Hi, I'd like us to develop a complete aluminium die casting robot cell for bicycle part makers. They can't find people to stand at a hot machine, lift castings out and knock off the scrap by hand. The cell should cast, spray the die, take the casting out, cool it, remove the runner, trim the flash and carry the parts away. First job: two dropouts per shot, each about 230 x 90 mm and 16 mm thick. Plan on 12 cells a year and about €480,000 build cost each. I don't want to depend on a robot builder for spares, so the robots are ours too.

The casting machine needs at least 5,500 kN of locking force and 80 MPa on the metal. It must take dies up to 800 mm wide and 400 to 550 mm thick, lowered in by crane, and open at least 550 mm. Aim for a shot a minute. Customers already own tooling for the ISO 9409-1-100-6-M8 flange, so use that and carry 60 kg on it. There's release agent mist and hot metal about, so keep the robots' wiring protected.

Everything that stands on the floor has to fit 12 x 7 m with the cabinet doors open, and nothing may reach above 6.5 m, where the crane runs. Keep the total under 40 t for ordinary factory floors. One long side of the casting machine stays free for the customer's furnace and ladle. They also supply the fence, cooling water, 400 V three-phase and air at 0.6 MPa.

**Design reasoning**

**What one shot demands**

The two castings cover 38,700 mm². With runner and biscuit the projected area is about 61,000 mm². At 80 MPa the metal pushes the die open with 61,000 × 80 = 4.9 MN, so the 5,500 kN asked for is a real need. The shot weighs about 3.2 kg with an 80 mm biscuit, so the 60 kg payload is there for customers' tooling.

**Locking and filling the die**

1. **A double toggle closes the die.** A direct cylinder at 14 MPa would need 5.5 MN / 14 MPa = 0.39 m² of piston. Opening 550 mm would move 216 l, which takes 38 s at 340 l/min. The toggle needs a 180 mm cylinder (356 kN) and a 507 mm crosshead stroke, or 13 l and about 2.3 s. It opens the die 660 mm.

2. **Four 150 mm tie bars carry the lock.** The die height is set 3 mm tight, which loads the bars to 6,300 kN. That is 99 MPa at the thread core (6.3 MN / 63,900 mm²), well below yield for 42CrMo4. It returns with every shot, though, so the threads' fatigue life must be worked out. The bars close the force loop, so the bed only carries weight and can be welded S235. They leave 930 mm clear between them.

3. **The toggle pins are the weak link.** Each toggle takes 3,150 kN. A 90 mm pin sees 248 MPa in shear. If the load spreads evenly over the links, the knee pin bends with 1,575 kN × 97.5 mm = 154 kN·m, about 2,150 MPa. Pressure crowding toward the inner link faces lowers this, but the pin isn't proven. The lug pins, held on one side only, bend with 1,575 kN × 56 mm = 88 kN·m, about 1,230 MPa, and aren't proven either.

4. **One ring gear sets the die height.** It turns all four gear nuts together, so the rear platen stays square. Four separate motors could rack it. Travel is 280 mm, for dies 350 to 630 mm thick.

5. **The platens are cored iron boxes.** A solid 500 mm platen would weigh about 7.7 t, and three solid platens about 21 t, over half the mass limit. Each casting has 50 mm face walls, ribs, and bosses round the bars.

6. **Accumulators drive the shot.** A 160 mm cylinder at 6 m/s swallows 120 l/s, against the pump's 5.7 l/s. The cylinder hangs on a C-frame screwed to the fixed platen, so its thrust stays out of the floor. Its rear end stops 10 mm short of the accumulator tower, as touching it would pass thrust on to the floor. The 80 mm plunger needs 402 kN for 80 MPa. At 33 MPa the intensifier can reach 664 kN, or 132 MPa, which would force the die open with 8.1 MN. So the relief valve in the shot valve is set to 22.4 MPa and sealed. That caps the thrust at 450 kN, which gives 89.5 MPa on the metal and 5.46 MN on the die. The plunger's moving mass adds a peak as the die fills, still to be calculated.

**Two arms from one set of castings**

7. **One arm carries and one sprays.** A single arm would have to change tools and do both jobs in turn within the minute. The two arms share every casting, so 12 cells need 24 of each casting from one set of patterns, which serves the cost aim.

8. **The sprayer stands on the fixed platen.** A second pedestal would crowd the extractor's side or take the side kept for the ladle. The extractor stands 1.68 m from the machine axis, with quench tank, degating portal and trim table around it. Links of 900 and 960 mm, with their offsets, put the wrist 2,050 mm from axis 1.

9. **Iron below the elbow, aluminium from there out.** Base, turret and lower arm are ductile iron. Elbow, forearm, wrist and tilt housings are A356, because their weight loads axes 2 and 3.

10. **Torque, axis by axis, with 60 kg at the flange:**
   - Axis 1 turns about the vertical and only accelerates. It has 4.0 kN·m peak.
   - Axis 2 at full stretch needs 60 × 9.81 × 2.01 = 1.18 kN·m for the load, plus an estimated 1.8 kN·m for the arm. With the load centred 0.19 m beyond the flange, the need is 60 × 9.81 × 2.20 = 1.29 kN·m plus 1.8, or 3.09. A reducer of 171 to 1 would give only 2.76 continuously, so it has 220 to 1. That gives 19 × 220 × 0.85 = 3.55 kN·m and a top speed of 136°/s. The drive limits the peak to 4.9.
   - Axis 3 needs 0.65 kN·m for the load, about 1.1 with the arm. With the load centred 0.19 m beyond the flange, that becomes 60 × 9.81 × 1.30 = 0.77, about 1.2 with the arm. It gives 1.27, too close for an estimate. The arm's share must be summed from its parts, and the ratio of 150 raised if need be.
   - Axes 4 and 5 give 200 N·m, so a 60 kg load must have its centre within about 0.19 m of the flange.
   - Axis 6 gives 105 N·m, enough for 60 kg at 0.17 m off centre, but axes 4 and 5 then allow only about 0.14 m from the flange.

11. **The wiring runs inside.** Axes 1 to 4 have hollow gear units with bores from 64 down to 24 mm. One braided harness passes through them to all six motors. Tool hoses run outside, strapped to the forearm, so any tool can be piped.

12. **The gripper closes on the biscuit.** A 63 mm air cylinder gives 1,870 N. Through the links each fingertip presses with at least 370 N. At a friction of 0.2 that holds 150 N, against a shot of about 32 N. But a shot on its side twists the grip with 32 N × 0.18 m = 5.8 N·m, and friction holds only 5.9, with nothing left for the arm's swing. The fingertips need jaws that also hold the runner.

**From hot casting to belt**

13. **Degating uses air.** A 160 mm cylinder gives 12 kN at 0.6 MPa and drives two blunt blades of wear steel into an anvil's window. A scrap bin stands below.

14. **Trimming uses oil.** The two outlines measure 1,143 mm. Flash 1 mm thick at 200 MPa shear needs 229 kN, and the press gives 318 kN. An air cylinder at 0.6 MPa would need a bore of about 700 mm. The table shuttles out 500 mm, so the arm lays castings down in front of the ram. A tipping tray then drops them on the belt.

**Making twelve a year**

- Arm housings and platens: sand cast, then milled or ground at the seats. Twelve to 24 a year can't repay metal moulds.
- Bed, press, portal, stands and C-frame: cut plate or sawn sections, welded and painted. They need no patterns, which serves the cost aim.
- Arm caps and covers: laser-sintered PA12, painted. They need no tooling and carry no load.
- Toggle links: 42CrMo4 and S355 plate, bored for bushes and pins. Pins: turned, hardened, ground.
- Die halves: hot-work steel X40CrMoV5-1, sawn, milled, hardened, bores ground. 42CrMo4 would soften and heat-check sooner.
- Tanks and cabinets: sheet, laser cut and folded.
- Bought: servo motors with brakes, sealed gear units, cylinders, pumps, valves, accumulators, bearings, belts and control units.

**Hoses and cables**

- Oil hoses to the shot end lie in floor trays. Hoses to the moving platens rise through slots in the bed deck. The ejector slot is 820 mm long for 660 mm of travel.
- Power and control cables run apart in the cabinets and continue in floor ducts.

**Order of assembly and service**

1. Weld the bed, slide in pump, cooler and valves, and fit the rails. Rails and deck are drilled from one jig.
2. Set the three platens, then toggle, sleeve and die. Push in the tie bars and add nuts, ring gear and closing cylinder.
3. Fit the C-frame, shot cylinder, accumulators and gas pipes.
4. Place the press, conveyor and stands.
5. Build each arm on the bench. Motors 1, 2, 3 and 6 slide into their gear units on keys, so no pressing force goes through a bearing.
6. Thread the harness, close the covers and mount the arms. Add portal, bin and cabinets.

For service, caps and covers unscrew to reach the harness. Buttons on each base release the arm brakes one by one.

**Check against the brief**

- Locking force 5,500 kN: missed on calculation. The bars reach 6,300 kN, but the pins fail the simple bending check. They need a larger diameter or more, thinner links.
- Metal pressure 80 MPa: the plunger can give it; to be tested once the pins are settled.
- Dies 800 mm wide: met, with 930 mm clear. The crane can lower them in while the sprayer stands upright.
- Dies 400 to 550 mm thick: met by the platens, which adjust from 350 to 630 mm, but not by the hoses. Closed on a 400 mm die the ejector hoses must span 1,226 mm, and on a 350 mm die 1,252 mm. They are cut to 1,260 mm, which pressure can shorten by 4% to 1,210 mm, so they must be longer.
- Opening 550 mm: met, 660 mm.
- A shot a minute: to be tested, once the die has draft and cooling channels, which it still lacks.
- Two dropouts per shot: met in size, 230 x 90 x 16 mm each, but the die has plain blanks and needs their real shape.
- Cooling the castings: the quench tank still needs a water inlet and overflow, sized for a shot a minute.
- Spares without a robot builder: met. Housings come from our own patterns, and the other parts are made to our own drawings or bought as components.
- Flange: met. Payload 60 kg: not shown yet. Within the load-centre limits, at full stretch, axis 2 needs up to 3.09 kN·m and gives 3.55, but axis 3 needs about 1.2 and gives 1.27.
- Protected wiring: met against mist inside the arms, but not against hot metal. The PA12 covers melt at about 180 °C and need metal shields. The leads from the floor ducts to the two arm bases still have to be laid out and shielded, and the tool hoses are exposed and need heat-proof sleeves.
- Floor 12 x 7 m: met, 10.4 x 6.2 m with doors open. The sprayer's controller has to limit axis 1 to 10° each way, where the model still allows 180°, as at 15° the wrist would touch the tie bars while it sprays. That keeps the wrist within 2,050 × sin 10° = 356 mm of the machine axis, inside the bed's edge at 730 mm, and the controller has to stop the tool at that edge too.
- Height 6.5 m: met, 5.6 m with the sprayer upright.
- Mass 40 t: met by estimate, 33 t.
- Free long side: met. The ladle has to pour in under the C-frame's upper arm, with 245 mm of height above the launder.
- 400 V and 0.6 MPa: met for the ratings. Switchgear and control for the pumps, belt, hydraulic valves and light curtain, the degating cylinder's air valve, the release agent's tank and pump, the die guards and the lubricating lines aren't included, and the customer doesn't bring them. The cell must come with all of them, and an open die guard must stop closing and shot; this adds to the build cost.
- €480,000: not costed. All parts and work have to be priced first. Shared arm castings, welded plate and untooled covers serve it.

Other weak spots:

- At 6 m/s the oil would run at 61 m/s in the 50 mm shot hose, so that speed is out of reach. Work out what speed the die needs, and widen the line to suit.
- The shot fills only about 40% of the sleeve, so the first phase must be slow.
- The hot metal also runs through the shot sleeve, which is 42CrMo4, and the bore of the die bolster, which is C45. Both soften and wear sooner than hot-work steel. The sleeve has to be made of it, and the bolster's bore lined with it.
- The anvil's 110 x 130 mm window won't pass the 270 mm cross runner whole, so removing the runner is missed. Degating needs a trial, and a larger anvil and frame that let the whole runner through with its biscuit, 270 x 239 mm. It also needs a clamp to hold the castings down beside the window, since the overhanging biscuit alone would tip the shot in.
- The gripper holds the shot by its biscuit. Once the runner is off, it has to pick up the castings one by one across their 90 mm width, with about 3 mm clear on each side. That costs time and needs a trial.

The model that follows doesn't yet have the changes called for above. Please don't release it for building until it has them all.

design.py (build123d, millimetres) builds the pieces and their assembly, and ends with product, the parts list, where each made piece names the folder of its shop programs. Part 1 of 7:

FILE: design.py
"""Aluminium die casting cell: toggle machine, two six-axis arms, degating portal, trim press, conveyor and controllers."""

import functools
import math
from bisect import bisect
from collections import defaultdict
from itertools import accumulate, count
from types import SimpleNamespace as Sizes

from build123d import *


X, Y, Z = Vector(1, 0, 0), Vector(0, 1, 0), Vector(0, 0, 1)
ORIGIN, SIDES, CUT = (0, 0, 0), (-1, 1), Mode.SUBTRACT
PITCH = {3: 0.5, 4: 0.7, 5: 0.8, 6: 1, 8: 1.25, 10: 1.5, 12: 1.75, 16: 2, 20: 2.5, 22: 1, 30: 2, 36: 2, 48: 3, 56: 4, 60: 4, 64: 4, 150: 6}
CLEAR = {3: 3.4, 4: 4.5, 5: 5.5, 6: 6.6, 8: 9, 10: 11, 12: 13.5, 16: 17.5, 20: 22}  # ISO 273 medium
DRAFT = 1.5  # degrees, in sand
JOURNAL, SNUG, TIGHT, FIRM, HEAVY = 0.01, 0.02, 0.04, 0.06, 0.08  # interference: a k5 journal; an N7 bearing seat or a dowel; press fits to 40, to 65 and over 65 across
SLIP = 0.02  # play of a keyed shaft in its hub

S235, S355, DC01, C45, CRMO, HB450 = "mild steel S235", "structural steel S355", "steel DC01", "steel C45", "alloy steel 42CrMo4", "wear steel 450 HB"
HOT_WORK = "hot-work steel X40CrMoV5-1"
IRON, A356, AL6061, AL5052, SS304, BRONZE, NBR = "ductile iron", "aluminium A356", "aluminium 6061-T6", "aluminium 5052-H32", "stainless steel 304", "phosphor bronze", "rubber NBR"
ORANGE, RED, BLACK, CHARCOAL = "#c4561c paint", "#641419 paint", "#19191a paint", "#2b2b2c paint"
LIGHT, MID, SLATE, CREAM, WHITE, LILAC = "#b4b4b4 paint", "#666666 paint", "#66727c paint", "#cfcabf paint", "#eeece6 paint", "#9296ad paint"

# ---- Arm: x forward, y to its left, z up; each link has its origin on its own axis
SHOULDER_X, SHOULDER_Z, LOWER_ARM, ELBOW_RISE, FOREARM, FLANGE_X = 175, 495, 900, 175, 960, 135
RANGES = [(-180, 180), (-90, 150), (-180, 75), (-400, 400), (-125, 120), (-400, 400)]
SPEEDS, RATED, PEAK = [175, 136, 175, 250, 250, 360], [1600, 3550, 1270, 200, 200, 105], [4000, 4900, 2500, 500, 500, 260]
EXTRACTOR_AT, EXTRACTOR_POSE = (-1680, 3660, 360), (87, -13, 3, 0, 82, 0)
SPRAYER_AT, SPRAYER_POSE = (0, 4880, 2635), (-3, 90, -24, 0, 24, 0)
ARM_TURN = -90  # both bases face the closing end

# Braked servo motors with resolvers; key: width of the DIN 6885 key, and how far it stands out; socket: the middle of its mouth and the way the plug comes out
MOTOR_130 = Sizes(name="Servo 130", text="4 kW, 19 N m", side=130, length=215, pilot=110, pcd=145, screw=8, flange=14, shaft=24, reach=50, key=(8, 3), kg=19, socket=((84, 0, 150), -Z), plug="M17 12", wire="AWG14", amps=8, brake_amps=0.8)
MOTOR_100 = Sizes(name="Servo 100", text="2.5 kW, 10 N m", side=104, length=190, pilot=95, pcd=115, screw=8, flange=14, shaft=19, reach=40, key=(6, 2.5), kg=10, socket=((71, 0, 130), -Z), plug="M17 12", wire="AWG16", amps=5, brake_amps=0.6)
MOTOR_80 = Sizes(name="Servo 80", text="0.75 kW, 2.4 N m", side=80, length=136, pilot=70, pcd=90, screw=5, flange=9, shaft=14, reach=34, key=None, kg=3.6, socket=((22, 0, 136), Z), plug="Micro-Fit 2x6", wire="AWG20", amps=1.6, brake_amps=0.4)
MOTOR_60 = Sizes(name="Servo 60", text="0.6 kW, 1.9 N m", side=60, length=130, pilot=50, pcd=70, screw=4, flange=8, shaft=14, reach=25, key=(5, 2), kg=2.1, socket=((30, 0, 60), X), plug="Micro-Fit 2x6", wire="AWG20", amps=1.3, brake_amps=0.3)
MOTOR_CORES = {"U": "brown", "V": "black", "W": "grey", "PE": "green-yellow"}
AXIS_MOTORS = [MOTOR_130, MOTOR_130, MOTOR_100, MOTOR_80, MOTOR_80, MOTOR_60]
BRAKE_AMPS = [m.brake_amps for m in AXIS_MOTORS]

# Sealed gear units. seat: the case's flange, z toward the output (on axis 5 away from it) and x toward the input; stand: from there back to the motor's flange
GEAR_1 = Sizes(name="Axis 1 reducer", ratio=140, d=345, pilot=290, pcd=318, screw=12, count=8, flange=25, body=70, back=30, out_d=250, out_h=45, out_pcd=200, out_screw=12, bore=64, offset=110, stand=135, motor=MOTOR_130, kg=46, seat=Plane((0, 0, 195), -X, -Z))
GEAR_2 = Sizes(name="Axis 2 reducer", ratio=220, d=280, pilot=226, pcd=254, screw=12, count=8, flange=25, body=70, back=30, out_d=200, out_h=45, out_pcd=154, out_screw=16, bore=54, offset=60, stand=175, motor=MOTOR_130, kg=31, seat=Plane((SHOULDER_X, -50, SHOULDER_Z), X, -Y))
GEAR_3 = Sizes(name="Axis 3 reducer", ratio=150, d=220, pilot=176, pcd=198, screw=10, count=8, flange=18, body=60, back=26, out_d=160, out_h=35, out_pcd=118, out_screw=12, bore=46, offset=55, stand=156, motor=MOTOR_100, kg=16, seat=Plane((0, -60, 0), X + Z, -Y))
GEAR_4 = Sizes(name="Axis 4 reducer", ratio=31, d=196, pilot=156, pcd=178, screw=8, count=6, flange=16, body=55, back=30, out_d=144, out_h=32, out_pcd=126, out_screw=8, bore=24, offset=0, stand=55, motor=None, kg=10, seat=Plane((200, 0, ELBOW_RISE), Y, X))
GEAR_5 = Sizes(name="Axis 5 reducer", ratio=63, d=136, pilot=108, pcd=123, screw=5, count=12, flange=10, body=32, out_d=84, out_h=36, out_pcd=70, out_screw=8, offset=0, kg=3.8, seat=Plane((0, 86, 0), X, Y))
GEAR_6 = Sizes(name="Axis 6 reducer", ratio=80, d=112, pilot=84, pcd=99, screw=5, count=6, flange=10, body=40, back=28, out_d=68, out_h=17, out_pcd=48, out_screw=6, bore=24, offset=0, stand=40, motor=MOTOR_60, kg=2.1, seat=Plane((100, 0, 0), -Y, X))

FOOT_D, FOOT_PCD, FOOT_PAIR, FOOT_SEAT, BASE_H, BASE_DECK, BASE_REAR = 512, 470, 30, 34, 192, 128, -371
REAR_BOX_W, REAR_BOX_H, REAR_FRAME_T, REAR_PLATE_T = 260, 150, 40, 4
REAR_FACE = Plane((BASE_REAR, 0, REAR_BOX_H / 2), Y, X)
REAR_SCREWS = [(u, v) for u in (-116, 116) for v in (-56, 56)]
REAR_SOCKETS = {"Power socket": (72, 36), "Signal socket": (72, -36), "Hose union": (72, 0)}
BOARD_W, BOARD_H, BOARD_T, BOARD_U, BOARD_STAND = 130, 92, 1.6, -32, 10
BOARD_HOLES = [(u, v) for u in (-60, 0, 60) for v in (-41, 41)]
RESOLVER_PLUGS, SIGNAL_PLUG = [(-50 + 15 * k, 32 - 12 * (k % 2)) for k in range(6)], (56, -16)
SIGNAL_NETS = ["+24V", "+24V", *(f"BRAKE{k}" for k in range(6, 0, -1)), "A", "B", "GND", "GND"]
VALVE_NETS = ["VALVE", "VALVE GND"]
# Free lengths of the harness
HARNESS_CUTS = {"signal": 110, "power": 190, "board": 180, "base": 135, "axis 1": 545, "motor 1": 475, "motor 2": 220, "axis 2": 510, "lower arm": 475,
                "axis 3": 385, "fork": 95, "motor 3": 205, "elbow": 125, "motor 4": 230, "axis 4": 1190, "motor 5": 115, "axis 5": 145,
                "union": 155, "inlet": 350, "valve": 345}
BRAKE_BUTTONS = [(-45 + 18 * k, -39) for k in range(6)]
SHOULDER_HUB = Plane((0, -95, 0), X, -Y)
ELBOW_HUB = Plane((0, -95, LOWER_ARM), X + Z, -Y)
MOTOR_BOSS = [(0, 0, 86), (MOTOR_130.socket[0][0], 0, 26)]
HUB_FLOOR, CAP_FACE, SHOULDER_CAP, ELBOW_CAP = 23, 126, 232, 188
CAP_SCREWS, CAP_RING = 18, 37  # screw circle and O-ring: so much less than the cap across
CORD, GASKET_T, GASKET_GAP = 3, 2, 1.6  # seals are squeezed a fifth, down to a hard stop
# Rows: along, across from and to, through from and to, fullness, parting
NECK_ROWS = [(240, -70, 170, -135, 135, 2.4, 0), (330, -32, 222, -90, 112, 2.8, 0), (410, 4, 280, -82, 102, 3.5, 0), (495, 30, 315, -78, 90, 3.5, 0)]
LOWER_ARM_ROWS = [(-155, -155, 155, -218, -108, 5, -163), (40, -155, 155, -218, -108, 5, -163), (300, -136, 136, -222, -108, 4, -163), (600, -113, 113, -218, -108, 4, -163), (860, -106, 106, -218, -108, 5, -163), (1006, -106, 106, -218, -108, 5, -163)]
LOWER_ARM_ENDS = dict(start=(155, "z"), end=(106, "z"))
ELBOW_REAR, ELBOW_WALL, ELBOW_TOP = -80, 14, 286
ELBOW_ROWS = [(ELBOW_REAR, -100, 272, -86, 86, 4.5, 0), (0, -104, 275, -86, 86, 4.5, 0), (90, -55, 276, -86, 86, 4, 0), (145, 35, 274, -88, 88, 3, 0), (190, 82, 268, -92, 92, 2.1, 0)]
ELBOW_COVER_ROWS = [(-262, 60, 256, -74, 74, 3.5, 0), (-220, 34, 264, -80, 80, 4, 0), (-150, -52, 270, -85, 85, 4.5, 0), (ELBOW_REAR, -100, 272, -86, 86, 4.5, 0)]
ELBOW_COVER_ROOM = [(-255, 80, 238, -57, 57, 3.5, 0), (-245, 69, 248, -66, 66, 3.5, 0), (-228, 63, 253, -71, 71, 3.5, 0), (-216, 36, 260, -76, 76, 4, 0),
                    (-185, -7, 263, -79, 79, 4.3, 0), (-150, -46, 266, -81, 81, 4.5, 0), (ELBOW_REAR + 1, -95, 268, -82, 82, 4.5, 0)]
ELBOW_COVER_SCREWS = [(ELBOW_REAR, y, z) for y, z in ((-52, 240), (52, 240), (52, -66))]
ELBOW_CABLE_WAY, SERVICE_WAY, SERVICE_D = (ELBOW_REAR, 40, 25), (70, 34), 24
SHELF_SCREWS = [(x, s * 35, ELBOW_TOP) for x in (-35, 105) for s in SIDES]
SHELF_X, SHELF_W, SHELF_T, VALVE_PLATE_T, SHELF_SHIFT = (-230, 520), 200, 6, 8, 60  # the sprayer's shelf sits in its forward holes
SPUR_MODULE, PINION_TEETH, WHEEL_TEETH, SPUR_X, SPUR_W = 1.5, 20, 64, -63, 16
MOTOR_4 = Plane((ELBOW_REAR, 0, ELBOW_RISE - SPUR_MODULE * (PINION_TEETH + WHEEL_TEETH) / 2), Z, -X)
DRIVE_TUBE_D, DRIVE_TUBE_BORE, DRIVE_TUBE_L, SLEEVE_X = 35, 25, 250, ELBOW_REAR - 8
TUBE_D, TUBE_BORE, TUBE_FLANGES, TUBE_PCD, TUBE_SPIGOT = 96, 68, (250, 700, 718), 126, 88
WRIST_REAR, WRIST_HALF, CHEEK_R, FORK_HALF = TUBE_FLANGES[2] - FOREARM, 86, 82, 60
WRIST_COVER_SCREWS = [(x, s * z) for s in SIDES for x, z in ((-190, 70), (52.5, 52.5))]
MOTOR_5 = Plane((-162, WRIST_HALF, 0), Z, -Y)
MOTOR_PLATE_SCREWS = [(-162, 68), (-162, -68), (-95, 0)]
ANVIL_WAY = 18  # centre hole of gear unit 5's output, through which an anvil backs the input while its pulley is pressed on
BELT_PITCH, SMALL_PULLEY, LARGE_PULLEY, PULLEY_Y, PULLEY_W = 5, 20, 32, 103, 16  # HTD 5M
TILT_ROWS = [(-92, -50, 50, -46, 46, 4, 0), (-20, -53, 53, -47, 47, 4, 0), (40, -53, 53, -49, 49, 3.2, 0), (92, -52, 52, -51, 51, 2.2, 0)]
TILT_HALF, TRUNNION_D = 50, 40
TRUNNION_BORE = TRUNNION_D - FIRM
QUILL_SEAT, TRUNNION_SEAT = 47 - SNUG, 62 - SNUG  # bearings 6807 and 6908
TOOL_D, TOOL_PCD, TOOL_PILOT, TOOL_T = 125, 100, 63, 18  # ISO 9409-1-100-6-M8
# Harness posts in each link's frame: foot, the way the harness runs, the way the post stands
POSTS = {"base": Plane((-150, 0, BASE_DECK), X, -Z), "turret": Plane((115, 108, 435), X + Z, -Y), "low": Plane((0, -120, 230), Z, -Y), "high": Plane((0, -120, 690), Z, -Y),
         "rear": Plane((ELBOW_REAR, 62, 110), Z, -X), "wrist": Plane((-88, -WRIST_HALF, 0), X, -Y)}
POST_H = {"Tall tie post": 44, "Tie post": 26, "Low tie post": 10}
NECK_D, NECK_L, ADAPTER_T, TOOL_HEAD, TOOL_SCREWS = 60, 120, 12, 144, 56.5
CHEEK_Y, CHEEK_SCREW_X = 42, 50
FINGER_PIVOT, FINGER_TAIL, YOKE_PIN, FINGER_T, GRIP_STROKE = (52, 340), (50, 290), (14, 260), 16, 10

# ---- Casting machine: y runs from the closing end to the shot end
BED_L, BED_HALF, BED_H, BEAM_W, BED_T, BED_ARCH, RAIL_T = 4670, 730, 835, 180, 20, 630, 15
RAIL_X, RAIL_SCREWS = 645, [220 + 1250 * k for k in range(4)]
AXIS_Z, SHOT_DROP, PLATEN_TOP, PLATEN_ARCH, PLATEN_T, PLATEN_WALL, PLATEN_RIM = 1730, 270, 750, -695, 500, 50, 36
PLATEN_FOOT, SHOT_Z = BED_H + RAIL_T - AXIS_Z, AXIS_Z - SHOT_DROP
RAIL_JIG = 0.8  # position tolerance of the rails' screw holes
PLATEN_HAUNCHES = [(s * 512, PLATEN_ARCH) for s in SIDES]  # the heavy places where arch, foot and lower bar boss meet
REAR_Y, MOVING_Y, FIXED_Y, GUARD_D, GUARD_T = 680, 2880, 4670, 150, 4  # the platens' far faces
DIE_FACE, GEAR_FACE = FIXED_Y - PLATEN_T, REAR_Y - PLATEN_T + GUARD_D
PLATEN_SCREWS = [(s * RAIL_X, DIE_FACE + v) for s in SIDES for v in (150, 350)]
RING_MODULE, RING_TEETH, NUT_TEETH, DRIVE_TEETH, RING_BORE, RING_T, RING_GAP = 5, 270, 46, 20, 1200, 40, 20
RING_GROUND, RING_FLOAT, ROLLER_FLANGE = 39.2, 0.3, 10  # the ring's thickness as ground, and its room under the rollers' flanges
BAR_D, BAR_X, BAR_R = 150, 540, RING_MODULE * (RING_TEETH + NUT_TEETH) / 2
BARS = [(u * BAR_X, v * math.sqrt(BAR_R**2 - BAR_X**2)) for u in SIDES for v in SIDES]
BAR_Y = (186, 4820)
NUT_L, NUT_SHOULDER, NUT_PCD, KEEPER_SPAN = 140, 110, 245, 300
RING_DRIVE_ANGLE, RING_DRIVE_R, ROLLER_D = 24, RING_MODULE * (RING_TEETH + DRIVE_TEETH) / 2, 80
GUARD_POSTS = [(0, 712), (-690, -400), (690, -400)]
OPENING, DIE_HEIGHT_TRAVEL, EJECT_STROKE, SHOT_STROKE = 660, 280, 150, 650  # the plunger follows through, 10 past the die face
REAR_PIVOT, FRONT_PIVOT, CROSS_H = (1135, 140), (1630, 115), 450  # y, and height over the axis
REAR_LINK, LONG_LINK, SHORT_LINK, CRANK_R, CRANK_ANGLE = 410, 745.3, 225, 260, 25  # the links stand straight as the die shuts
# At work the die height is set 3 mm tighter than drawn, so that the bars stretch to 6300 kN
PIN_D, SMALL_PIN_D, BOSS_R, PIN_PLAY = 90, 50, 88, 0.2
BUSH_D, SMALL_BUSH_D, WRAP = 105, 60, 5  # seats of the toggle's bushes, and what a wrapped bush (ISO 3547) adds to its bar
YOKE_HALF, LINK_HALF, REAR_LINK_T, LUG_T, PAD_T = 200, 80, 110, 120, 40
YOKE_PAD_H, LUG_PAD = 370, (253, 240)
GUIDE_X, GUIDE_D, GUIDE_L = 430, 60, 700
SLOT_X, SLOT_H = 300, (100, 305)
BOLSTER_T, FIXED_DIE_T, MOVING_DIE_T, SPACER_T, DIE_SCREWS = 200, 150, 90, 190, (440, 420)
LEADER_GRID, LEADER_D, LEADER_SEAT, EJECTOR_D, CASTING, VENT_DEPTH = (600, 640), 40, 45, 16, (90, 230, 40), 0.2
CAVITIES, EJECTOR_PINS = [(s * 110, 40) for s in SIDES], [(s * 110, v) for s in SIDES for v in (-40, 120)]
PLUNGER_D, PLUNGER_Y, SLEEVE_D, SLEEVE_L, SPIGOT_D, SPIGOT_H = 80, 4460, 130, 460, 165, 15
POUR_Y, LAUNDER_COLLAR = PLUNGER_Y - 50, 205
C_HALF, C_BAR, C_END, C_SPAN, TOWER_GAP = 200, 200, 6050, (850, 2100), 10
TOWER_HALF, TOWER_Y, TOWER_H, SOLE_HALF, SOLE_Y, SOLE_T, MANIFOLD_T, SUMP_H = 465, (6790, 7540), 1810, 540, 6400, 80, 200, 1000
GALLERY_D, GALLERY_Z, SUMP_PORT_Z, SUMP_PORT_L, TANK_LINE_AT, FILLER_AT = 50, 80, 170, 60, (6640, 450), (330, 6590)
VESSELS = [("Piston accumulator", -200, 6930), ("Piston accumulator", 200, 6930), ("Nitrogen bottle", -90, 7385), ("Intensifier", 380, 7240)]
ACCUMULATOR_H, BOTTLE_H, PIPE_D, PIPE_TOP, PIPE_BEND, PORT_GAP, PORT_DEPTH = 1300, 1960, 57, 4050, 120, 66, 40
HOSE_TRAY_L, HOSE_TRAY_YS, HOSE_LANES = 1465, (4190, 5660), (160, 300, 450)
PUMP_SHELF_Z, PUMP_Y, COOLER_Y = 80, 1750, 3050
VALVE_W, VALVE_L, VALVE_H, HOSE_X, VALVE_YS, HOSE_SLOTS, HOSE_DROP, HOSE_BORE = 100, 260, 110, 400, (1130, 2500), ((760, 1130), (2300, 3120)), -480, (450, -260)
SHOT_VALVE_W, SHOT_VALVE_L, SHOT_VALVE_SCREWS = 170, 400, (130, 200)
SHOT_VALVE, PRESS_VALVE = Plane((TOWER_HALF, 7085, TOWER_H - MANIFOLD_T / 2), Z, X), Plane((-110, 500, 250), Z, Y)
LINE_CUTS = {  # free lengths of hoses and cables, run by run
    "ejector hoses": (1260, 1260, 595, 640), "closing hoses": (1155, 1170, 1155, 1170, 450, 450, 1055, 1095, 560), "suction hose": (797, 1472, 1830), "closing feed": (1210,), "ejector feed": (610,),
    "closing return": (1130,), "ejector return": (177,), "cooler return": (940, 1472, 797), "charging hose": (1620, 1472, 3160), "shot hose": (666,), "plunger return hose": (980,), "tank line": (1220,), "pump cable": (1215,),
    "shuttle out hose": (930,), "shuttle in hose": (1025,), "tray hoses": (1135, 1125, 515, 515), "trim hoses": (900, 895, 664, 910, 815, 800), "press feed": (2140,), "press return": (1780,),
    "press pump cable": (1205,), "belt motor cable": (350, 470), "gripper air": (695, 710, 1160, 1190), "spray hose": (1035, 935), "degating air": (425, 425, 1005, 605, 585, 280, 900),
    "closing valve cable": (265,), "ejector valve cable": (1405,), "shot valve cable": (1552,), "press valve cable": (65,), "light curtain cable": (810,), "press mains": (1060,),
    "cabinet earth": (145,), "console earth": (135,), "air to regulator": (110,), "air from regulator": (110,), "agent to regulator": (415,), "agent from regulator": (415,)}
HOSES = {4: "PU hose 4x2.5", 6: "PU hose 6x4", 12: "PU hose 12x9", 15: "hydraulic hose DN8", 20: "hydraulic hose DN12", 28: "hydraulic hose DN19", 38: "hydraulic hose DN25", 60: "suction hose DN50", 66: "hydraulic hose DN50"}
LUBRICATOR = (-410, -250)

# Cylinders: z along the rod from the mounting face. tube and flange: from, to; tip: the rod's shoulder; out: how far it is drawn extended
CLOSING = Sizes(name="Closing cylinder", bore=180, rod=90, stroke=560, outer=224, square=35, tube=(-940, 0), flange=(-40, 0), flange_d=380, pcd=330, screw=20, count=4, tip=385, thread=64, screwed=70, out=10, kg=210, finish="#8c8c8c paint")
EJECTING = Sizes(name="Ejector cylinder", bore=170, rod=80, stroke=EJECT_STROKE, outer=200, square=0, tube=(-30, 300), flange=(-30, 0), flange_d=310, pcd=265, screw=16, count=4, tip=505, thread=48, screwed=28, out=0, kg=62, finish=CHARCOAL)
SHOOTING = Sizes(name="Shot cylinder", bore=160, rod=90, stroke=SHOT_STROKE, outer=310, square=0, tube=(C_END + TOWER_GAP - TOWER_Y[0], 0), flange=(-40, 0), flange_d=396, pcd=356, screw=20, count=4, tip=230, thread=60, screwed=70, out=0, kg=330, finish=CHARCOAL)
TRIMMING = Sizes(name="Trim cylinder", bore=160, rod=90, stroke=630, outer=186, square=0, tube=(-890, 0), flange=(-40, 0), flange_d=310, pcd=270, screw=20, count=4, tip=290, thread=64, screwed=60, out=0, kg=125, finish="steel")
SHUTTLING = Sizes(name="Shuttle cylinder", bore=40, rod=25, stroke=500, outer=52, square=0, tube=(-575, 15), flange=(0, 15), flange_d=110, pcd=84, screw=8, count=4, tip=540, thread=20, screwed=20, out=500, kg=8, finish=BLACK)
DEGATING = Sizes(name="Degating cylinder", bore=160, rod=40, stroke=690, outer=176, square=24, tube=(-760, 0), flange=(-20, 0), flange_d=264, pcd=244, screw=8, count=4, tip=190, thread=36, screwed=20, out=0, kg=27, finish="aluminium")  # ISO 15552
GRIPPING = Sizes(name="Gripper cylinder", bore=63, rod=16, stroke=GRIP_STROKE, outer=77, square=8, tube=(0, 96), flange=None, tip=106, thread=10, screwed=12, out=0, kg=0.9, finish="aluminium")  # ISO 21287

# ---- Trim press: x toward the extractor
PRESS_AT, PRESS_TURN = (-3232, 3865, 0), 10
PRESS_X, PRESS_Y, PRESS_WALL, PRESS_BODY_Y = 320, 612, 20, 500
COLUMNS, COLUMN_D, COLUMN_ROD = [(u * 268, v * 555) for u in SIDES for v in SIDES], 85, 56
BOLSTER_Z, SLIDE_Z, CROWN_Z, CROWN_TOP, CROWN_T, CROWN_CELL = (1000, 1075), (2180, 2300), (2570, 2670), 3080, 25, 170
TABLE_X, TABLE_HALF, TABLE_T, GUIDE_H, GUIDE_WALL = 500, 493, 45, 60, 6
TABLE_Z, TRIM_SCREWS, PUNCH_H, CUTTER_H = BOLSTER_Z[1] + GUIDE_WALL, (350, 500), 200, 180
TRIM_BLOCK_SCREWS, PUNCH_RISE, TRIM_GAP, TRIM_LEADER = (2 * CAVITIES[1][0], 340), 26, 0.1, (35, 165)
TRAY_PIVOT, TRAY_TILT, TRAY_L, TRAY_HALF, TRAY_SHAFT, TRAY_T = (-380, 1490), 20, 930, 495, 40, 3
TRAY_CRANK, TRAY_CRANK_ANGLE, TRAY_ANCHOR, TRAY_DRIVE_Y = 100, 130, (290, 1820), 690
OIL_X, OIL_Y, OIL_Z, OIL_T = (-945, 105), (-1195, -PRESS_BODY_Y), (110, 700), 5
PRESS_MOTOR_AT, FILTER_AT, MANHOLE_AT, MANHOLE_RING_T = (-790, -960), (-35, -990), (-495, 420), 12
TANK_OUTLETS, TRAY_POST_TIES = [(-200, 630), (FILTER_AT[0], 630)], (1060, 1720)
DESK_X, DESK_Y, DESK_Z = (-880, -470), (700, 1150), (1395, 1540)
CURTAIN_AT, CURTAIN_Z = (340, -PRESS_Y - 26), (840, 2645)
CURTAIN_SLOT = 2.5  # the upper screw has so much room each way

# ---- Portal, bin and quench tank
PORTAL_AT, POST_X, POST_W, POST_D, POST_T, PORTAL_H, PORTAL_FOOT = (-1715, 1835, 0), 602, 135, 270, 10, 2340, 20
PORTAL_DECK, PORTAL_BEAM, RAM_Z, RAM_ROD_X, RAM_ROD_D = 2310, (1095, 1245), 2100, 165, 30
WEB_TIES, DECK_TIE = (400, 1400, 2000), (-195, 100)
BIN_AT, BIN_HALF, BIN_Z, BIN_T, CASTOR_GRID, WHEEL_D = (-1700, 1860, 0), (275, 240), (200, 820), 2, (420, 310), 160
QUENCH_X, QUENCH_Y, QUENCH_H, QUENCH_T = (-2180, -1200), (2200, 2740), 790, 3

# ---- Conveyor
CONVEYOR_AT, CONVEYOR_TURN, CONVEYOR_L, CONVEYOR_X, CONVEYOR_Z = (-4798, -110, 0), -0.4, 4020, 418, (1035, 1175)
LEG_YS, LEG_W, BRACE_Z, END_BLOCK = [204 + 912 * k for k in range(5)], 40, 462, 120
DRUM_D, DRUM_L, DRUM_Z, DRUM_INSET, DRUM_SHAFT, BELT_T, BELT_W = 76, 786, 1124, 62, 25, 3, 780
TONGUE_L, TONGUE_T, JACK_Z, JACK_PIN_Y, JACK_L, TAKE_UP, LOCK_Y = 260, 32, 1064, 134, 60, 40, 150

# ---- Stands and controllers
PEDESTAL_D, PEDESTAL_TOP_D, PEDESTAL_T, PEDESTAL_RIBS = 800, 600, (20, 40), 8
STOOL_HALF, STOOL_L, STOOL_T, STOOL_FOOT_HALF = 300, 990, 20, 450
STOOL_SCREWS = [(s * 385, DIE_FACE + v) for s in SIDES for v in (90, 420)]
CABINETS, CABINET_W, CABINET_D, CABINET_T = [(-970, -2300, 0), (15, -2300, 0)], 666, 430, 2
PLINTH_Z, PLINTH_D, CABINET_Z, DOOR_Z, DOOR_SWING, STRIP_W = (40, 140), 680, (140, 1120, 1950), 400, 120, 130
PLINTH_FEET = [(x, y) for x in (25, CABINET_W - 25) for y in (30, PLINTH_D - 30)]
SCREEN = (186, 497, 1530, 1783)
CONTROLS = [("Isolator", 1020), ("Stop button", 930), ("Mode switch", 830), ("Pendant socket", 660)]
# Units on the mounting plate: middle x and z, width, height, depth
CABINET_UNITS = {"Drive unit": (400, 570, 380, 260, 230), "Main computer": (420, 900, 340, 240, 160), "Power supply": (130, 900, 110, 200, 130), "Contactor unit": (120, 560, 100, 180, 110)}
FANS, CABLE_HOLES, CABLE_HOLE_D = [(200, 330), (466, 330)], [(85, 215), (85, 120)], 50
CONTROL_X, EARTH_SEAT = STRIP_W / 2 + 8, 8
CABINET_CUTS = {"power floor": 345, "power trunk": 445, "isolator": 365, "contactor": 215, "motors": 440, "Drive unit": 320, "Power supply": 340, "control floor": 320, "control trunk": 455, "riser": 805,
                "fan 1": 430, "fan 2": 670, "coils": 330, "bus": 370, "pendant": 165, "mode": 190, "stop": 250, "supply": 360, "computer": 405, "screen": 370}
MAINS_CORES = {"L1": "brown", "L2": "black", "L3": "grey", "PE": "green-yellow"}
CORE_COLOURS = "white brown green yellow grey pink blue red black violet grey-pink red-blue white-green brown-green".split()  # DIN 47100


# ======== Features ========

PIECES = {}  # product["pieces"], filled as the pieces are declared
FEATURES = []  # stock and cuts in the order in which they are drawn; each cam.py works from those of its piece


def made(name, material, finish, **more):
    PIECES[name] = {"folder": name.lower().replace(" ", "_").replace("-", "_"), "material": material, "finish": finish, **more}
    return functools.cache


def bought(name, text, finish, kg, material="steel", **more):
    PIECES[name] = {"bought": text, "finish": finish, "material": material, "grams": round(kg * 1000, 1), **more}
    return functools.cache


def standard(name, text):
    PIECES[name] = {"bought": text}
    return functools.cache


def thread(d, start, way, length, male=False):
    return {"male": male, "d": d, "pitch": PITCH[d], "from": tuple(Vector(start)), "to": tuple(Vector(start) + way * length)}


def note(kind, **sizes):
    FEATURES.append(Sizes(kind=kind, **sizes))


def facing(at, way):
    return Plane(at, X if abs(way.X) < 0.9 else Y, way)


def aim(at, way):
    """Stands a piece's z axis along way."""
    return facing(at, way).location


def across(x, y, z):
    """Stands a plate in x and z, its thickness toward -y."""
    return Pos(x, y, z) * Plane.XZ.location


def along(x, y, z):
    """Stands a plate in y and z, its thickness toward +x."""
    return Pos(x, y, z) * Plane.YZ.location


def polar(r, angle, centre=(0, 0)):
    return centre[0] + r * math.cos(math.radians(angle)), centre[1] + r * math.sin(math.radians(angle))


def bearing_of(a, b):
    return math.degrees(math.atan2(b[1] - a[1], b[0] - a[0]))


def lying(a, b):
    """Lays a link's x axis from a toward b."""
    return Pos(*a) * Rot(0, 0, bearing_of(a, b))


def spots(plane, points, z=0):
    return [plane.from_local_coords((u, v, z)) for u, v in points]


def ring(plane, pcd, count, z=0):
    return spots(plane, [polar(pcd / 2, 360 * (k + 0.5) / count) for k in range(count)], z)


def grid(w, h, centre=(0, 0)):
    return [(centre[0] + u * w / 2, centre[1] + v * h / 2) for u in SIDES for v in SIDES]


def level(points, z):
    return spots(Plane.XY, points, z)


def rect(x0, x1, y0, y1, r=0):
    return [(x0, y0, r), (x1, y0, r), (x1, y1, r), (x0, y1, r)]


def centred(w, h, r=0, at=(0, 0)):
    return rect(at[0] - w / 2, at[0] + w / 2, at[1] - h / 2, at[1] + h / 2, r)


def circle(d, at=(0, 0)):
    return Face(Wire.make_circle(d / 2, Plane((at[0], at[1], 0))))


def closed(runs):
    """A face bounded by arcs (three points) and corners (one), with lines between them."""
    edges = []
    for run, following in zip(runs, runs[1:] + runs[:1]):
        if len(run) == 3:
            edges.append(Edge.make_three_point_arc(*run))
        if (Vector(run[-1]) - Vector(following[0])).length > 1e-5:
            edges.append(Edge.make_line(run[-1], following[0]))
    return Face(Wire(edges))


def outline(points):
    """A face from corners (x, y) or (x, y, radius)."""
    if isinstance(points, Face):
        return points
    runs, corners = [], [Vector(p[0], p[1]) for p in points]
    for k, corner in enumerate(corners):
        r = points[k][2] if len(points[k]) > 2 else 0
        a, b = (corners[k - 1] - corner).normalized(), (corners[(k + 1) % len(corners)] - corner).normalized()
        half = math.radians(a.get_angle(b)) / 2
        runs.append([corner + a * (r / math.tan(half)), corner + (a + b).normalized() * (r / math.sin(half) - r), corner + b * (r / math.tan(half))] if r else [corner])
    return closed(runs)


def hull(circles):
    """The face inside a band round circles (x, y, radius), given anticlockwise."""
    normals = [bearing_of(a, b) - math.degrees(math.acos((a[2] - b[2]) / math.dist(a[:2], b[:2]))) for a, b in zip(circles, circles[1:] + circles[:1])]
    return closed([[polar(c[2], normals[k - 1] + f * ((normals[k] - normals[k - 1]) % 360), c) for f in (0, 0.5, 1)] for k, c in enumerate(circles)])


def plate(shape, t, windows=(), on=Plane.XY, mode=Mode.ADD, taper=0):
    with BuildSketch(on) as drawn:
        add(outline(shape))
        for window in windows:
            add(outline(window), mode=CUT)
    extrude(drawn.sketch, abs(t), dir=on.z_dir * math.copysign(1, t), taper=taper, mode=mode)


def block(x0, x1, y0, y1, z0, z1, r=0, mode=Mode.ADD):
    plate(rect(x0, x1, y0, y1, r), z1 - z0, on=Plane.XY.offset(z0), mode=mode)


def rods(points, way, d, length, mode=Mode.ADD):
    add([Solid.make_cylinder(d / 2, length, facing(at, way)) for at in points], mode=mode)


def rod(d, z0, z1, mode=Mode.ADD):
    rods([(0, 0, z0)], Z, d, z1 - z0, mode)


def spun(profile, on=Plane.XY, mode=Mode.ADD):
    """Revolves corners (radius, z) about the plane's z axis."""
    with BuildSketch(Plane(on.origin, on.x_dir, -on.y_dir)) as drawn:
        add(outline(profile))
    revolve(drawn.sketch.faces(), Axis(on.origin, on.z_dir), mode=mode)


def drafted(shape, half, mode=Mode.ADD):
    """A slab in x and z that tapers both ways from y = 0; shape gives its outline for an inset."""
    inset = half * math.tan(math.radians(DRAFT))
    loft([Plane.XZ.offset(y) * outline(shape(inset if y else 0)) for y in (-half, 0, half)], ruled=True, mode=mode)


def turned(outside, inside=(), z=0, edge=0.5):
    """A lathe piece along z from steps (diameter, length), its ends chamfered."""
    def steps(rows, inward):
        tops = list(accumulate((length for _, length in rows), initial=z))
        points = [(d / 2, at) for (d, _), low, high in zip(rows, tops, tops[1:]) for at in (low, high)]
        (r0, z0), (r1, z1) = points[0], points[-1]
        return [(r0 + inward, z0), (r0, z0 + edge), *points[1:-1], (r1, z1 - edge), (r1 + inward, z1)]
    outer = steps(outside, -edge)
    inner = steps(inside, edge) if inside else [(0, z), (0, outer[-1][1])]
    note("turned", outer=outer, inner=inner)
    spun(outer + inner[::-1])


def sawn(length, **section):
    """A length of stock section along z."""
    note("sawn", length=length, section=section)
    s = Sizes(**section)
    if s.type in ("round", "tube"):
        plate(circle(s.d), length, [circle(s.d - 2 * s.wall)] if s.type == "tube" else [])
    elif s.type == "hex":
        plate([polar(s.af / math.sqrt(3), 60 * k) for k in range(6)], length)
    elif s.type == "channel":
        plate(rect(-s.w / 2, s.w / 2, 0, s.h), length, [rect(s.wall - s.w / 2, s.w / 2 - s.wall, s.wall, s.h + 1)])
    elif s.type == "box":
        plate(centred(s.w, s.h, s.r), length, [centred(s.w - 2 * s.wall, s.h - 2 * s.wall, s.r - s.wall)])
    else:
        plate(centred(s.w, s.h), length)


def threaded_bar(d, length, start, end):
    """A plain bar along z with so much thread rolled on each end."""
    note("bar", d=d, length=length, start=start, end=end)
    rod(d, 0, length)


def folded(points, width, t):
    """Sheet bent along corners (x, y), with the metal on their left, and as wide as z."""
    r = t * (1 if t < 3 else 1.5)
    ways = [bearing_of(a, b) for a, b in zip(points, points[1:])]
    turns = [0, *((b - a + 180) % 360 - 180 for a, b in zip(ways, ways[1:])), 0]
    near = [(*p, turn and (r + t if turn > 0 else r)) for p, turn in zip(points, turns)]
    far = [(*polar(t / math.cos(math.radians(turn / 2)), way + turn / 2 + 90, p), turn and (r if turn > 0 else r + t)) for p, way, turn in zip(points, ways[:1] + ways, turns)]
    note("folded", points=points, turns=turns, width=width, t=t, r=r)
    plate(near + far[::-1], width)


def drill(p, points, way, d, depth, kind="drill", sink=0, pointed=False):
    """Holes from points on a face that looks along way."""
    note(kind, blank=p.part, points=[Vector(at) for at in points], way=way, d=d, depth=depth, sink=sink)
    shape = [(sink / 2, 0), (d / 2, (d - sink) / 2)] if sink else [(d / 2, 0)]
    shape += [(d / 2, -depth)]
    if kind == "tap":
        shape += [((d - PITCH[d]) / 2, -depth), ((d - PITCH[d]) / 2, -depth - 2 * PITCH[d])]
    r, end = shape[-1]
    hole = Solid.revolve(Plane.XZ * outline([(0, 0), *shape, (0, end - pointed * r / math.tan(math.radians(59)))]), 360, Axis.Z)
    add([aim(at, way) * hole for at in points], mode=CUT)


def tap(p, points, way, d, depth, pointed=False):
    drill(p, points, way, d, depth, "tap", pointed=pointed)


def ream(p, points, way, d, depth):
    drill(p, points, way, d, depth, "ream")


def spotface(p, points, way, d, height):
    """Flat seats at points, cleared for that height above them."""
    note("spot", blank=p.part, points=[Vector(at) for at in points], way=way, d=d, height=height)
    rods(points, way, d, height, CUT)


def pocket(p, floor, size, height, cored=0):
    """A milled seat above the plane floor: size is a diameter, or (width, length, corner radius)."""
    note("pocket", blank=p.part, floor=floor, way=floor.z_dir, size=size, height=height, cored=cored)
    plate(centred(*size) if isinstance(size, tuple) else circle(size), height, on=floor, mode=CUT)


def boss(p, floor, size, height, reach):
    """Mills away what lies above the plane floor, so far round a rounded rectangle (width, length, corner radius)."""
    note("boss", blank=p.part, floor=floor, way=floor.z_dir, size=size, height=height, reach=reach)
    plate(centred(size[0] + 2 * reach, size[1] + 2 * reach), height, [centred(*size)], floor, CUT)


def faced(p, floor, size, cored=0, kind="face"):
    """A flat face of a casting that is cast with stock and milled to size; a "back" lies under a flange."""
    note(kind, blank=p.part, floor=floor, way=floor.z_dir * (-1 if kind == "back" else 1), size=size, cored=cored)


def hobbed(p, module, teeth, z0, z1, backlash, bore=0):
    """Cuts 20 degree involute teeth; the first stands on +x. With a bore, the piece is a plain toothed ring."""
    note("hob", blank=p.part, module=module, teeth=teeth, z0=z0, z1=z1, backlash=backlash)
    pitch = module * teeth / 2
    base, root, tip = pitch * math.cos(math.radians(20)), pitch - 1.25 * module, pitch + (1 if bore else 1.1) * module
    involute = lambda r: math.tan(math.acos(base / r)) - math.acos(base / r)
    half = lambda r: math.degrees((math.pi * module / 2 - backlash) / (2 * pitch) + involute(pitch) - involute(max(r, base)))
    radii, runs = (max(root, base), pitch, tip), []
    for k in range(teeth):
        at = lambda r, side: polar(r, 360 * k / teeth + side * half(r))
        flanks = [[at(r, -1) for r in radii], [at(r, 1) for r in radii[::-1]]]
        foot = lambda side: [polar(root + up * module, 360 * k / teeth + side * (half(root) + math.degrees(out * module / root))) for up, out in ((0, 0.38), (0.16, 0.13), (0.58, 0))]
        runs += [foot(-1), *flanks, foot(1)[::-1]] if root < base else flanks
    rims = (closed(runs), circle(bore)) if bore else (circle(2 * tip + 4), closed(runs))
    add(Solid.extrude(Pos(0, 0, z0) * Face(rims[0].outer_wire(), [rims[1].outer_wire()]), Z * (z1 - z0)), mode=Mode.REPLACE if bore else CUT, clean=False)


# ======== Sculpted bodies ========

def section(x, y0, y1, z0, z1, n, mid, slope, side):
    """The outline across X at x: y0 to y1 wide at height mid, z0 to z1 high. n: 2 an ellipse, 3 full, 6 nearly square; (above, below) if they differ. Both halves lean in from mid by slope, the draft."""
    y, half, edges = (y0 + y1) / 2, (y1 - y0) / 2, []
    for high, power in zip((z1 - mid, z0 - mid), n if isinstance(n, tuple) else (n, n)):
        if abs(high) < 1e-6:
            edges.append(Edge.make_line((x, y1, mid), (x, y0, mid)))
            continue
        lean = min(slope * abs(high), 0.6 * half)
        turns = [k * math.pi / 400 for k in range(401)]
        rise = [abs(math.sin(t)) ** (2 / power) if 0 < k < 400 else 0 for k, t in enumerate(turns)]
        fine = [Vector(x, y + (half - lean * r) * math.copysign(abs(math.cos(t)) ** (2 / power), math.cos(t)), mid + high * r) for t, r in zip(turns, rise)]
        run = [0, *accumulate((b - a).length for a, b in zip(fine, fine[1:]))]
        spots = [(bisect(run, s := run[-1] * k / 12) - 1, s) for k in range(1, 12)]
        points = [fine[0], *(fine[i] + (fine[i + 1] - fine[i]) * ((s - run[i]) / (run[i + 1] - run[i])) for i, s in spots), fine[-1]]
        ways = [Vector(0, -lean, way * high).normalized() * (run[-1] / 12) for way in (1, -1)]
        edges.append(Edge.make_spline(points, ways, parameters=list(range(13)), scale=False))
    return Wire([edges[side < 0], Edge.make_line((x, y0, mid), (x, y1, mid))] if side else edges)


def rounded(s, depth, how):
    """Rows that close the end s over depth: a "dome", a barrel about "y" or "z" (which narrows at its tip, for draft), or "flat" with an edge of that radius."""
    x, y0, y1, z0, z1, n, mid = s
    y, out = (y0 + y1) / 2, []
    for f in (0.12, 0.2, 0.3, 0.4, 0.5, 0.6, 0.7, 0.8, 0.87, 0.93, 0.97, 0.99, 1):
        fy, fz = {"dome": (f, f), "y": (1, f), "z": (f, 1 - (1 - f) ** 4 * 1.3), "flat": (1, 1)}[how]
        edge = abs(depth) * (1 - f) * (how == "flat")
        out.append((x + depth * (1 - math.sqrt(1 - f * f)), y + (y0 - y) * fy + edge, y + (y1 - y) * fy - edge, mid + (z0 - mid) * fz + edge, mid + (z1 - mid) * fz - edge, n, mid))
    return out


def even(rows):
    """Rows at even steps, on curves that pass through the given ones and never overshoot them: a loft through uneven sections bulges."""
    flat = [(*r[:5], *(r[5] if isinstance(r[5], tuple) else (r[5], r[5])), r[6]) for r in rows]
    steps = [math.hypot(b[0] - a[0], max(abs(v - u) for u, v in zip(a[1:5], b[1:5]))) for a, b in zip(flat, flat[1:])]
    rates = [[(v - u) / h for u, v in zip(a, b)] for a, b, h in zip(flat, flat[1:], steps)]
    slopes = [rates[0], *([2 * p * q / (p + q) if p * q > 0 else 0 for p, q in zip(a, b)] for a, b in zip(rates, rates[1:])), rates[-1]]
    out, count = [], min(max(round(sum(steps) / 15), 20), 40)
    for i in range(count):
        s, k = i * sum(steps) / (count - 1), 0
        while k < len(steps) - 1 and s > steps[k]:
            s, k = s - steps[k], k + 1
        t, h = s / steps[k], steps[k]
        r = [(1 + 2 * t) * (1 - t) ** 2 * a + t * (1 - t) ** 2 * h * p + t * t * (3 - 2 * t) * b + t * t * (t - 1) * h * q for a, b, p, q in zip(flat[k], flat[k + 1], slopes[k], slopes[k + 1])]
        out.append((*r[:5], (r[5], r[6]), r[7]))
    return out


def laid(rows, wall, start, end, past):
    rows = [(*r[:5], r[5] if len(r) > 5 else 2.5, r[6] if len(r) > 6 else (r[3] + r[4]) / 2) for r in rows]
    if wall:
        slope = lambda k, i: (rows[min(k + 1, len(rows) - 1)][i] - rows[max(k - 1, 0)][i]) / (rows[min(k + 1, len(rows) - 1)][0] - rows[max(k - 1, 0)][0])
        rows = [(r[0], *(r[i] + wall * math.hypot(1, slope(k, i)) * (1 if i % 2 else -1) for i in range(1, 5)), *r[5:]) for k, r in enumerate(rows)]
    for way, how in ((1, start), (-1, end)):
        first, rest = (rows[0], rows[1:]) if way > 0 else (rows[-1], rows[-2::-1])
        first = (first[0] + way * (wall if how else -past * bool(wall)), *first[1:])
        rows = ((rounded(first, way * max(how[0] - wall, 1), how[1]) if how else [first]) + rest)[::way]
    return even(rows)


def body(rows, wall=0.0, start=None, end=None, side=0, past=1.0, draft=1.5, at=Plane.XY):
    """A smooth solid along X through rows (x, y0, y1, z0, z1, n, mid); n and mid may be left off; mid = z0 (a flat bottom) is for solid bodies with square or dome ends only.
    start, end: (depth, "dome", "y", "z" or "flat") closes that end inside the first or last x, round or with an edge radius, and the next row lies further in than depth; None cuts it square and leaves it open.
    With wall: the room inside, which runs past an open end. side: 1 or -1 gives only what lies above or below mid; a room then reaches 1 past it, so that a half shell is the one less the other. at: where X, Y and Z lie."""
    rows = [(*r[:6], r[6] - side * bool(wall)) for r in laid(rows, wall, start, end, past)]
    near = [(rows[max(k - 1, 0)], rows[min(k + 1, len(rows) - 1)]) for k in range(len(rows))]
    steep = [min(math.hypot(1, max(abs(b[1] - a[1]), abs(b[2] - a[2])) / (b[0] - a[0])), 4) for a, b in near]
    return Solid.make_loft([at * section(*r, math.tan(math.radians(draft)) * s, side) for r, s in zip(rows, steep)])


UPRIGHT = Plane(ORIGIN, Z, Y)  # rows along z, across x, through y


# ======== Standard parts and bought units ========

@functools.cache
def make_screw(standard, d, length):
    head = {3: 5.5, 4: 7, 5: 8.5, 6: 10, 8: 13, 10: 16, 12: 18, 16: 24, 20: 30}[d]
    shank = [(0, -length), (d / 2 - 0.4, -length), (d / 2, 0.4 - length)]
    top = 0 if standard == "ISO10642" else d
    with BuildPart() as p:
        spun(shank + ([(d / 2, 0), (head / 2, 0), (head / 2, 0.9 * d), (head / 2 - 0.09 * d, d), (0, d)] if top else [(d / 2, -0.62 * d), (1.12 * d, 0), (0, 0)]))
        plate([polar(0.46 * d, 60 * k) for k in range(6)], -0.5 * d, on=Plane.XY.offset(top), mode=CUT)
    return p.part


def set_screw(length):
    spun([(0, -length), (4.5, -length), (6, 1.5 - length), (6, 0), (0, 0)])


def bearing_ring(bore, outside, width, inner):
    mean = (bore + outside) / 4
    race = [(mean - 1, 0), (mean - 1, width * 0.3), (mean + 1, width * 0.3), (mean + 1, width * 0.7), (mean - 1, width * 0.7), (mean - 1, width)]
    if inner:
        spun([(bore / 2, 0), *race, (bore / 2, width)])
    else:
        spun([(outside / 2, 0), *[(r + 0.1, z + (0.05 if z > width / 2 else -0.05) * (0 < z < width)) for r, z in race], (outside / 2, width)])


def bush(bore, outside, length):
    plate(circle(outside + (HEAVY if outside > 65 else FIRM)), length, [circle(bore + PIN_PLAY)])


def servo_text(m):
    return f"AC servo motor {m.text}, to 5000 rpm, 400 V, {m.side} mm flange, with 24 V spring brake and resolver, IP67"


def servo_stator(m):
    """Flange face on z = 0, shaft toward -z."""
    half, waist = m.side / 2, (m.pcd / 2 - m.screw * 1.1) * math.sqrt(2) - m.side / 2
    plate(centred(m.side, m.side, m.side / 12), m.flange, [circle(CLEAR[m.screw], tuple(at)) for at in ring(Plane.XY, m.pcd, 4)])
    plate([(half, -waist, 6), (half, waist, 6), (waist, half, 6), (-waist, half, 6), (-half, waist, 6), (-half, -waist, 6), (-waist, -half, 6), (waist, -half, 6)], m.length)
    rod(m.pilot - 0.05, -3, 0)
    mouth, out = Vector(m.socket[0]), m.socket[1]
    if out == -Z:
        block(half - 2, mouth.X + 15, -18, 18, mouth.Z + 14, m.length - 6, 5)
        rods([mouth], Z, 21, 14)
    rod(m.shaft + 0.1, -3, m.length * 0.94, CUT)
    rod(m.side * 0.5 + 1, m.length * 0.14, m.length * 0.61, CUT)
    rod(m.side * 0.7, m.length * 0.66, m.length * 0.8, CUT)
    rod(m.side * 0.45, m.length * 0.84, m.length * 0.92, CUT)


def servo_rotor(m):
    rod(m.shaft, -m.reach, m.length * 0.93)
    rod(m.side * 0.5, m.length * 0.14 + 0.2, m.length * 0.61 - 0.2)
    if m.key:
        width, proud = m.key
        plate(hull([(0, z, width / 2) for z in (width - m.reach, -3 - width)]), m.shaft / 2 + proud, on=Plane.YZ)
    else:
        block(m.shaft / 2 - 1.5, m.shaft, -m.shaft, m.shaft, -m.reach, -m.reach + 14, mode=CUT)


def servo_brake(m):
    plate(circle(m.side * 0.7), m.length * 0.14, [circle(m.shaft + 0.4)], Plane.XY.offset(m.length * 0.66))


def servo_resolver(m):
    plate(circle(m.side * 0.45), m.length * 0.08, [circle(m.shaft + 0.4)], Plane.XY.offset(m.length * 0.84))


def motor_seat(g, socket):
    """Where the motor of a gear unit stands, with its socket toward that side."""
    return Plane(g.seat.from_local_coords((g.offset, 0, -g.stand)), socket, -g.seat.z_dir)


MOTOR_1, MOTOR_2, MOTOR_3, MOTOR_6 = motor_seat(GEAR_1, Y), motor_seat(GEAR_2, -X), motor_seat(GEAR_3, -X - Z), motor_seat(GEAR_6, -Y)


def reducer_text(g):
    return f"sealed cycloidal reducer {g.d} mm, {g.ratio} to 1, with output bearings and lip seals"


def output_threads(g):
    return [thread(g.out_screw, at, -Z, 2 * g.out_screw + 2) for at in ring(Plane.XY, g.out_pcd, 6, g.out_h)]


def sleeve_d(g):
    return g.motor.shaft + 12 if g.motor else DRIVE_TUBE_D + 13


def reducer_case(g):
    floor, race = g.back - g.body, g.out_d / 2 + 0.1
    spun([(0, -g.body), (g.pilot / 2 - 1, -g.body), (g.pilot / 2 - 1, -15), (g.pilot / 2 - 0.05, -14), (g.pilot / 2 - 0.05, 0), (g.d / 2, 0), (g.d / 2, g.flange), (race, g.flange), (race, 4), (race + 4, 4), (race + 4, -6), (race, -6), (race, floor), (0, floor)])
    rods(ring(Plane.XY, g.pcd, g.count), Z, CLEAR[g.screw], g.flange, CUT)
    rods([(g.offset, 0, -g.body)], Z, sleeve_d(g) + 0.1, g.back, CUT)
    rods([(g.offset, 0, floor - 16)], Z, sleeve_d(g) + 6.2, 8, CUT)
    if g.offset:
        rod(g.bore + 8.2, -g.body, floor, CUT)


def reducer_output(g):
    floor, race = g.back - g.body + 0.2, g.out_d / 2 - 0.03
    spun([(0, floor), (race, floor), (race, -5.9), (race + 4, -5.9), (race + 4, 3.9), (race, 3.9), (race, g.out_h - 1), (race - 1, g.out_h), (0, g.out_h)])
    if g.offset:
        rod(g.bore + 8, -g.body, floor)
    rod(g.bore + 0.1 * (g is GEAR_4), -g.body, g.out_h, CUT)
    rods(ring(Plane.XY, g.out_pcd, 6, g.out_h), -Z, g.out_screw, 2 * g.out_screw + 2, CUT)


def reducer_input(g):
    floor = g.back - g.body
    rod(sleeve_d(g), 4 - g.stand, floor - 0.5)
    rod(sleeve_d(g) + 6, floor - 15.9, floor - 8.1)
    if g.motor and not g.offset:
        rod(g.bore - 0.2, floor - 0.5, floor + 14)
    if g.motor:  # F7 bore with a DIN 6885 keyway: the motor's shaft slides in, greased
        r, mouth, end, (width, proud) = (g.motor.shaft + SLIP) / 2, -g.stand, g.motor.reach + 1 - g.stand, g.motor.key
        spun([(0, mouth), (r + 1, mouth), (r + 1, mouth + 4), (r, mouth + 5), (r, end), (0, end)], mode=CUT)
        block(0, r + proud + 0.3, -(width + SLIP) / 2, (width + SLIP) / 2, mouth, end, mode=CUT)
    else:
        rod(DRIVE_TUBE_D, -g.stand, floor, CUT)


def gear_seat(p, g, land):
    """The face, pilot bore and screw circle that take a gear unit."""
    faced(p, g.seat, land, g.pilot - 8)
    pocket(p, g.seat.offset(-g.body - 2), g.pilot, g.body + 2, g.pilot - 12)
    tap(p, ring(g.seat, g.pcd, g.count), g.seat.z_dir, g.screw, 2 * g.screw + 2)


def motor_bore(p, seat, m, wall, cable_wall=0):
    """Pilot, screws and, under an outside socket, the cable's way in."""
    if m.pilot > 90:
        ream(p, [seat.offset(6).origin], seat.z_dir, m.pilot, wall + 6)
    else:
        pocket(p, seat.offset(-wall), m.pilot, wall)
    tap(p, ring(seat, m.pcd, 4), seat.z_dir, m.screw, min(wall, 20))
    if m.socket[1] == -Z:
        drill(p, spots(seat, [m.socket[0][:2]]), seat.z_dir, 24, cable_wall or wall)


def post_hole(p, name, wall):
    tap(p, [POSTS[name].offset(-wall).origin], -POSTS[name].z_dir, 8, wall + 1)


def pulley_r(teeth):
    return teeth * BELT_PITCH / (2 * math.pi) - 0.57


def pulley(teeth):
    r, bore = pulley_r(teeth), (MOTOR_80.shaft - SNUG) / 2  # teeth and set screw are not drawn
    spun([(bore, 0), (r + 3, 0), (r + 3, 1.5), (r, 1.5), (r, PULLEY_W - 1.5), (r + 3, PULLEY_W - 1.5), (r + 3, PULLEY_W), (bore, PULLEY_W)])


def tie_post(height):
    rod(8, -11, height - 3)
    block(-11, 11, -4, 4, height - 3, height, 2)


def cylinder_text(c):
    return f"{'air' if c.finish == 'aluminium' else 'hydraulic'} cylinder {c.bore}/{c.rod} x {c.stroke}, double acting, cushioned"  # stroke sensors and their leads are left out


def cylinder_barrel(c):
    plate(centred(c.outer, c.outer, c.square) if c.square else circle(c.outer), c.tube[1] - c.tube[0], on=Plane.XY.offset(c.tube[0]))
    if c.flange:
        plate(circle(c.flange_d), c.flange[1] - c.flange[0], [circle(CLEAR[c.screw], tuple(at)) for at in ring(Plane.XY, c.pcd, c.count)], Plane.XY.offset(c.flange[0]))
    rod(c.bore, c.tube[0] + 25, c.tube[0] + 65 + c.stroke, CUT)
    rod(c.rod + 0.2, c.tube[0] + 25, c.tube[1], CUT)


def cylinder_rod(c):
    piston = c.tube[0] + 25 + c.out
    rod(c.bore - 0.4, piston, piston + 40)
    rod(c.rod, piston, c.tip)
    rod(c.thread, c.tip, c.tip + c.screwed)


def rod_thread(c):
    return [thread(c.thread, (0, 0, c.tip), Z, c.screwed, True)]

def cased(w, h, depth, ear=14):
    """A boxed unit on z = 0 with a screw ear at both ends of y."""
    plate(centred(w, h, 5), depth)
    plate(centred(min(w, 60), h + 4 * ear, 4), 4, [circle(5.5, at) for at in ears(h, ear=ear)])


def ears(h, at=(0, 0), ear=14):
    return [(at[0], at[1] + s * (h / 2 + ear)) for s in SIDES]


def panel_body(behind=40):
    """The threaded 22 mm barrel of a panel control."""
    rod(22, -14, 0)
    rod(20, -behind, 0)


PANEL_THREAD = [thread(22, ORIGIN, -Z, 14, True)]


@bought("Panel nut", "panel ring nut M22 x 1", "zinc steel", 0.008, threads=[thread(22, ORIGIN, Z, 5)])
def make_panel_nut():
    with BuildPart() as p:
        plate([polar(15.5, 60 * k) for k in range(6)], 5, [circle(22)])
    return p.part


# ======== Arm ========

def foot_screws(z, turn=0, centre=(0, 0)):
    """Three pairs round the foot."""
    return level([polar(FOOT_PCD / 2, turn + 120 * k + s * FOOT_PAIR / 2, centre) for k in range(3) for s in SIDES], z)


@functools.cache
def base_skin():
    with BuildPart() as p:
        spun([(0, 0), (FOOT_D / 2, 0), (FOOT_D / 2 - 2, 42, 20), (222, 84, 40), (208, 150, 60), (200, BASE_H), (0, BASE_H)])
        lean = REAR_BOX_H * math.tan(math.radians(DRAFT))
        plate([(-REAR_BOX_W / 2, 0), (REAR_BOX_W / 2, 0), (REAR_BOX_W / 2 - lean, REAR_BOX_H, 14), (lean - REAR_BOX_W / 2, REAR_BOX_H, 14)], 280, on=Plane.YZ.offset(BASE_REAR))
        spun([(0, 155), (136, 155), (139, 146, 3), (179, 146, 5), (183, BASE_H + 1), (0, BASE_H + 1)], mode=CUT)
    return p.part


@functools.cache
def base_room():
    with BuildPart() as p:
        spun([(0, -40), (208, -40), (212, 0), (210, 50, 30), (196, 85, 30), (188, BASE_DECK, 12), (0, BASE_DECK)])
        plate(centred(208, 112, 8), 330, on=REAR_FACE.offset(-30))
        spun([(0, BASE_DECK), (195, BASE_DECK), (195, BASE_H), (0, BASE_H)], mode=CUT)
    return p.part


@made("Base", IRON, ORANGE)
def make_base():
    with BuildPart() as p:
        add(base_skin())
        add(base_room(), mode=CUT)
        hub = GEAR_1.seat.offset(GEAR_1.out_h)
        faced(p, facing(ORIGIN, -Z), FOOT_D + 4, 400)
        faced(p, facing((BASE_REAR + 80, 0, 0), -Z), (164, REAR_BOX_W + 4))
        spotface(p, ring(hub, GEAR_1.out_pcd, 6, 20), -Z, 22, 3)
        drill(p, ring(hub, GEAR_1.out_pcd, 6, 20), -Z, CLEAR[12], 26)
        tap(p, [POSTS["base"].origin], -Z, 8, 20)
        pocket(p, facing(hub.origin, Z), GEAR_1.out_d, 6)
        drill(p, [hub.origin + Z * 5], Z, 90, 28)
        spotface(p, foot_screws(FOOT_SEAT), Z, 32, 75)
        drill(p, foot_screws(FOOT_SEAT), Z, CLEAR[16], FOOT_SEAT)
        tap(p, spots(REAR_FACE, REAR_SCREWS), -X, 6, 14)
    return p.part


@functools.cache
def turret_skin():
    with BuildPart() as p:
        spun([(0, 195), (196, 195), (194, 220, 20), (170, 272, 40), (150, 306, 30), (0, 326)])
        add(body(NECK_ROWS, at=UPRIGHT))
        spun([(0, -175), (147, -175), (156, -140, 30), (161, -50), (157, 42), (0, 42)], GEAR_2.seat)
        plate(hull(MOTOR_BOSS), -105, on=MOTOR_1)
    return p.part


@functools.cache
def turret_room():
    with BuildPart() as p:
        spun([(0, 150), (141, 150), (141, 228), (160, 232), (150, 272, 20), (135, 294, 15), (0, 308)])
        add(body(NECK_ROWS, 16, past=-25, at=UPRIGHT))
        spun([(0, -158), (134, -158, 12), (145, -50, 8), (109, -32), (109, 3), (143, 3), (144, 42), (142, 80), (0, 80)], GEAR_2.seat)
        spun([(109, -32), (150, -32), (150, 42), (144, 42), (143, 3), (109, 3)], GEAR_2.seat, CUT)
        rods([MOTOR_1.offset(-90).origin], Z, 118, 70)
    return p.part


@made("Turret", IRON, ORANGE)
def make_turret():
    with BuildPart() as p:
        add(turret_skin())
        add(turret_room(), mode=CUT)
        gear_seat(p, GEAR_1, 400)
        pocket(p, GEAR_2.seat, 288, 42, 214)
        pocket(p, GEAR_2.seat.offset(-38), GEAR_2.pilot, 38, 214)
        tap(p, ring(GEAR_2.seat, GEAR_2.pcd, GEAR_2.count), -Y, GEAR_2.screw, 24)
        faced(p, MOTOR_2, 300 + 2 * GEAR_2.offset)
        motor_bore(p, MOTOR_2, MOTOR_130, 19)
        post_hole(p, "turret", 17)
        pocket(p, facing(MOTOR_1.origin, Z), (178, 178, 30), 36)
        pocket(p, facing(MOTOR_1.origin + Y * MOTOR_130.socket[0][0], Z), (96, 60, 12), 6)
        motor_bore(p, MOTOR_1, MOTOR_130, 21, 66)
    return p.part
